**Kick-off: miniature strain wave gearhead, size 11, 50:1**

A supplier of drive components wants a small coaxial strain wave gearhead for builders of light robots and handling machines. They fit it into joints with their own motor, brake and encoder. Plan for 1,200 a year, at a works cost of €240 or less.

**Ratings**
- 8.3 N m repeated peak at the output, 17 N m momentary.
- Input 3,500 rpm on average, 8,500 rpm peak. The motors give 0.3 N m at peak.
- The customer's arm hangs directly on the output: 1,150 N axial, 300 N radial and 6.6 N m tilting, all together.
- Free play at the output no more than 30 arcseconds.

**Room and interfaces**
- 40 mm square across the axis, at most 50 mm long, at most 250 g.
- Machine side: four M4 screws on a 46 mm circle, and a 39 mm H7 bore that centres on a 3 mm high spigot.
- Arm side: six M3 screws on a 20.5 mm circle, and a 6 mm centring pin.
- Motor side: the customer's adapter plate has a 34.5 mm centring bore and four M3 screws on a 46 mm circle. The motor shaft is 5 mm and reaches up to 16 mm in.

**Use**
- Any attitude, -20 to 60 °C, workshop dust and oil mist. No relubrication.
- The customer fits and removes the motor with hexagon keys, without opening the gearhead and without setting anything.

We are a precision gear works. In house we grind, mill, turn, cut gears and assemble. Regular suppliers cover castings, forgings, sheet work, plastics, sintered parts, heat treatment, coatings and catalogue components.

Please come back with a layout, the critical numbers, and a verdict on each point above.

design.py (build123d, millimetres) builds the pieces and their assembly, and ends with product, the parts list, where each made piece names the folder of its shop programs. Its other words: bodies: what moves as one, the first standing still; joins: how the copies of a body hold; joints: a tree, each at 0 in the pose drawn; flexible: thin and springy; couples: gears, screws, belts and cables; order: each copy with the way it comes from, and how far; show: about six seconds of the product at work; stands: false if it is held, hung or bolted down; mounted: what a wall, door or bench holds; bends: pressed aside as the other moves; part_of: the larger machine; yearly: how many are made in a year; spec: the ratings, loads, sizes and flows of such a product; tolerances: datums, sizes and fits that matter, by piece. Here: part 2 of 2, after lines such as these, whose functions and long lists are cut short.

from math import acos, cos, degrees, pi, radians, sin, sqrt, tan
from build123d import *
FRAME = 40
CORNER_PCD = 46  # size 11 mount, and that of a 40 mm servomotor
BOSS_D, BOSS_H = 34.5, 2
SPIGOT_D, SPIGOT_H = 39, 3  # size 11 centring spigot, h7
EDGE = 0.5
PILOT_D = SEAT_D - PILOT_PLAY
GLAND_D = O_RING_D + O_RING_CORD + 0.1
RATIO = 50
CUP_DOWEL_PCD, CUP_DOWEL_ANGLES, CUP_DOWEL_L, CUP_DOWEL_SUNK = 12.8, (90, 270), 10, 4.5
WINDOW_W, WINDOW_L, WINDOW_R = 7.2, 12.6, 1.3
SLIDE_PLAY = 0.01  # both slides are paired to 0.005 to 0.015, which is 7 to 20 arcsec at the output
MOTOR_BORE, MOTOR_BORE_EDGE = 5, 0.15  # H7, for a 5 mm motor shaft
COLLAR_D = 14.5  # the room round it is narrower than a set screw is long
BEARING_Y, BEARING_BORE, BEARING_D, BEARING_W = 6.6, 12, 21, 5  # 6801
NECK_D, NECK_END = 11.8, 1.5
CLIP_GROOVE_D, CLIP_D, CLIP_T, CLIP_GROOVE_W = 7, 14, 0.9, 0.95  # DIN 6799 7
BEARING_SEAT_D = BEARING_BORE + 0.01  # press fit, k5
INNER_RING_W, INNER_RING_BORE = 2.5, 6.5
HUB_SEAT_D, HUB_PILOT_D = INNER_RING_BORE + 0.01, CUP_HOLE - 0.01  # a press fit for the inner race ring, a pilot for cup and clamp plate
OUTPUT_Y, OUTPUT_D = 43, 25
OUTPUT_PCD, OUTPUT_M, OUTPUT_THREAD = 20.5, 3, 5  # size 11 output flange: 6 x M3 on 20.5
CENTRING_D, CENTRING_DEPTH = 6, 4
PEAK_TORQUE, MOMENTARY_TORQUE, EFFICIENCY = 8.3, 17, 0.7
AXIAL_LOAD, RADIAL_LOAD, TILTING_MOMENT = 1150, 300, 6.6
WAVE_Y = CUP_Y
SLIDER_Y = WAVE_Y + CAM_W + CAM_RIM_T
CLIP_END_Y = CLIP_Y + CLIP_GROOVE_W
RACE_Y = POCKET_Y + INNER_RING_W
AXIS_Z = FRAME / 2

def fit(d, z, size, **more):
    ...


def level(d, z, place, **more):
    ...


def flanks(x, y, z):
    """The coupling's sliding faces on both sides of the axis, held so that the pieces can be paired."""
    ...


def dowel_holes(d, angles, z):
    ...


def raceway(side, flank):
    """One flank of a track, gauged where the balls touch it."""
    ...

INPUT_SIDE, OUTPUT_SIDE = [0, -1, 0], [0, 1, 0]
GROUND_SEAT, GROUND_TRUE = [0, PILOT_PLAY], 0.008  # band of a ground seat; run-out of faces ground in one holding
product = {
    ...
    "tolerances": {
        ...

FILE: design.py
        "Input hub": {"general": "ISO 2768-fH", "datums": [[COLLAR_D / 2 - EDGE, 0, BEARING_Y], [BEARING_SEAT_D / 2, 0, BEARING_Y + BEARING_W / 2]],
                      "features": [fit(BEARING_SEAT_D, BEARING_Y + BEARING_W / 2, "h5"), fit(MOTOR_BORE, BEARING_Y, "H7", position=GROUND_TRUE),
                                   {"at": [NECK_D / 2, 0, WAVE_Y], "size": "h9"}, {"at": [0, CLIP_GROOVE_D / 2 + 1, CLIP_END_Y], "place": 0.03},
                                   *flanks((WINDOW_W - SLIDE_PLAY) / 2, 0, SLIDER_Y)]},
        "Inner race ring": {"general": "ISO 2768-fH", "datums": [[OUTPUT_PCD / 2, 0, 0], [INNER_RING_BORE / 2, 0, -1]],
                            "features": [fit(INNER_RING_BORE, -1, "H5"), raceway(-1, -1), level(OUTPUT_PCD, -INNER_RING_W, 0.005),
                                         *dowel_holes(CUP_DOWEL_PCD, CUP_DOWEL_ANGLES, -1)]},
        "Outer race ring": {"general": "ISO 2768-fH", "datums": [[GLAND_D / 2, 0, -INNER_RING_W], [PILOT_D / 2, 0, 1]],
                            "features": [fit(PILOT_D, 1, GROUND_SEAT), fit(SPIGOT_D, SPIGOT_H + 1, "h7", position=GROUND_TRUE), raceway(1, -1), raceway(1, 1)]},
        "Output hub": {"general": "ISO 2768-fH", "datums": [[OUTPUT_PCD / 2, 0, 0], [HUB_SEAT_D / 2, 0, -1]],
                       "features": [fit(HUB_SEAT_D, -1, "js5"), fit(HUB_PILOT_D, -INNER_RING_W - 1, [0, 0.008], position=GROUND_TRUE), raceway(-1, 1),
                                    level(OUTPUT_PCD, OUTPUT_Y - RACE_Y, 0.005), fit(OUTPUT_D, OUTPUT_Y - RACE_Y - 1, "h6", position=GROUND_TRUE, ra=0.4),
                                    fit(CENTRING_D, OUTPUT_Y - RACE_Y - 1, "H7", position=0.01), *dowel_holes(CUP_DOWEL_PCD, CUP_DOWEL_ANGLES, 1)]},
    },
    "part_of": "robot joint",
    "stands": False,
    "mounted": ["Housing-1"],
    "spec": {
        "grams": 195,
        "size": [FRAME, OUTPUT_Y + BOSS_H, FRAME],
        "rpm": 8500,  # peak; 3500 on average
        "celsius": [-20, 60],
        "mates": [["Housing-1", f"PCD {CORNER_PCD}"], ["Input flange-1", f"PCD {CORNER_PCD}"], ["Output hub-1", f"PCD {OUTPUT_PCD}"]],
        # The motor is the user's: rated is the input torque that the repeated peak takes.
        "work": [{"drive": "input", "by": "motor", "out": "output", "travel": 360 / RATIO, "newtons": 1000 * PEAK_TORQUE, "rated": round(1000 * PEAK_TORQUE / RATIO / EFFICIENCY)}],
        "loads": [
            {"joint": "output", "newton_metres": MOMENTARY_TORQUE},
            {"on": "Output hub-1", "newtons": AXIAL_LOAD, "way": INPUT_SIDE, "at": [0, OUTPUT_Y, AXIS_Z]},
            {"on": "Output hub-1", "newtons": RADIAL_LOAD, "way": [0, 0, -1], "at": [0, RACE_Y + 1000 * TILTING_MOMENT / RADIAL_LOAD, AXIS_Z]},
        ],
    },
}
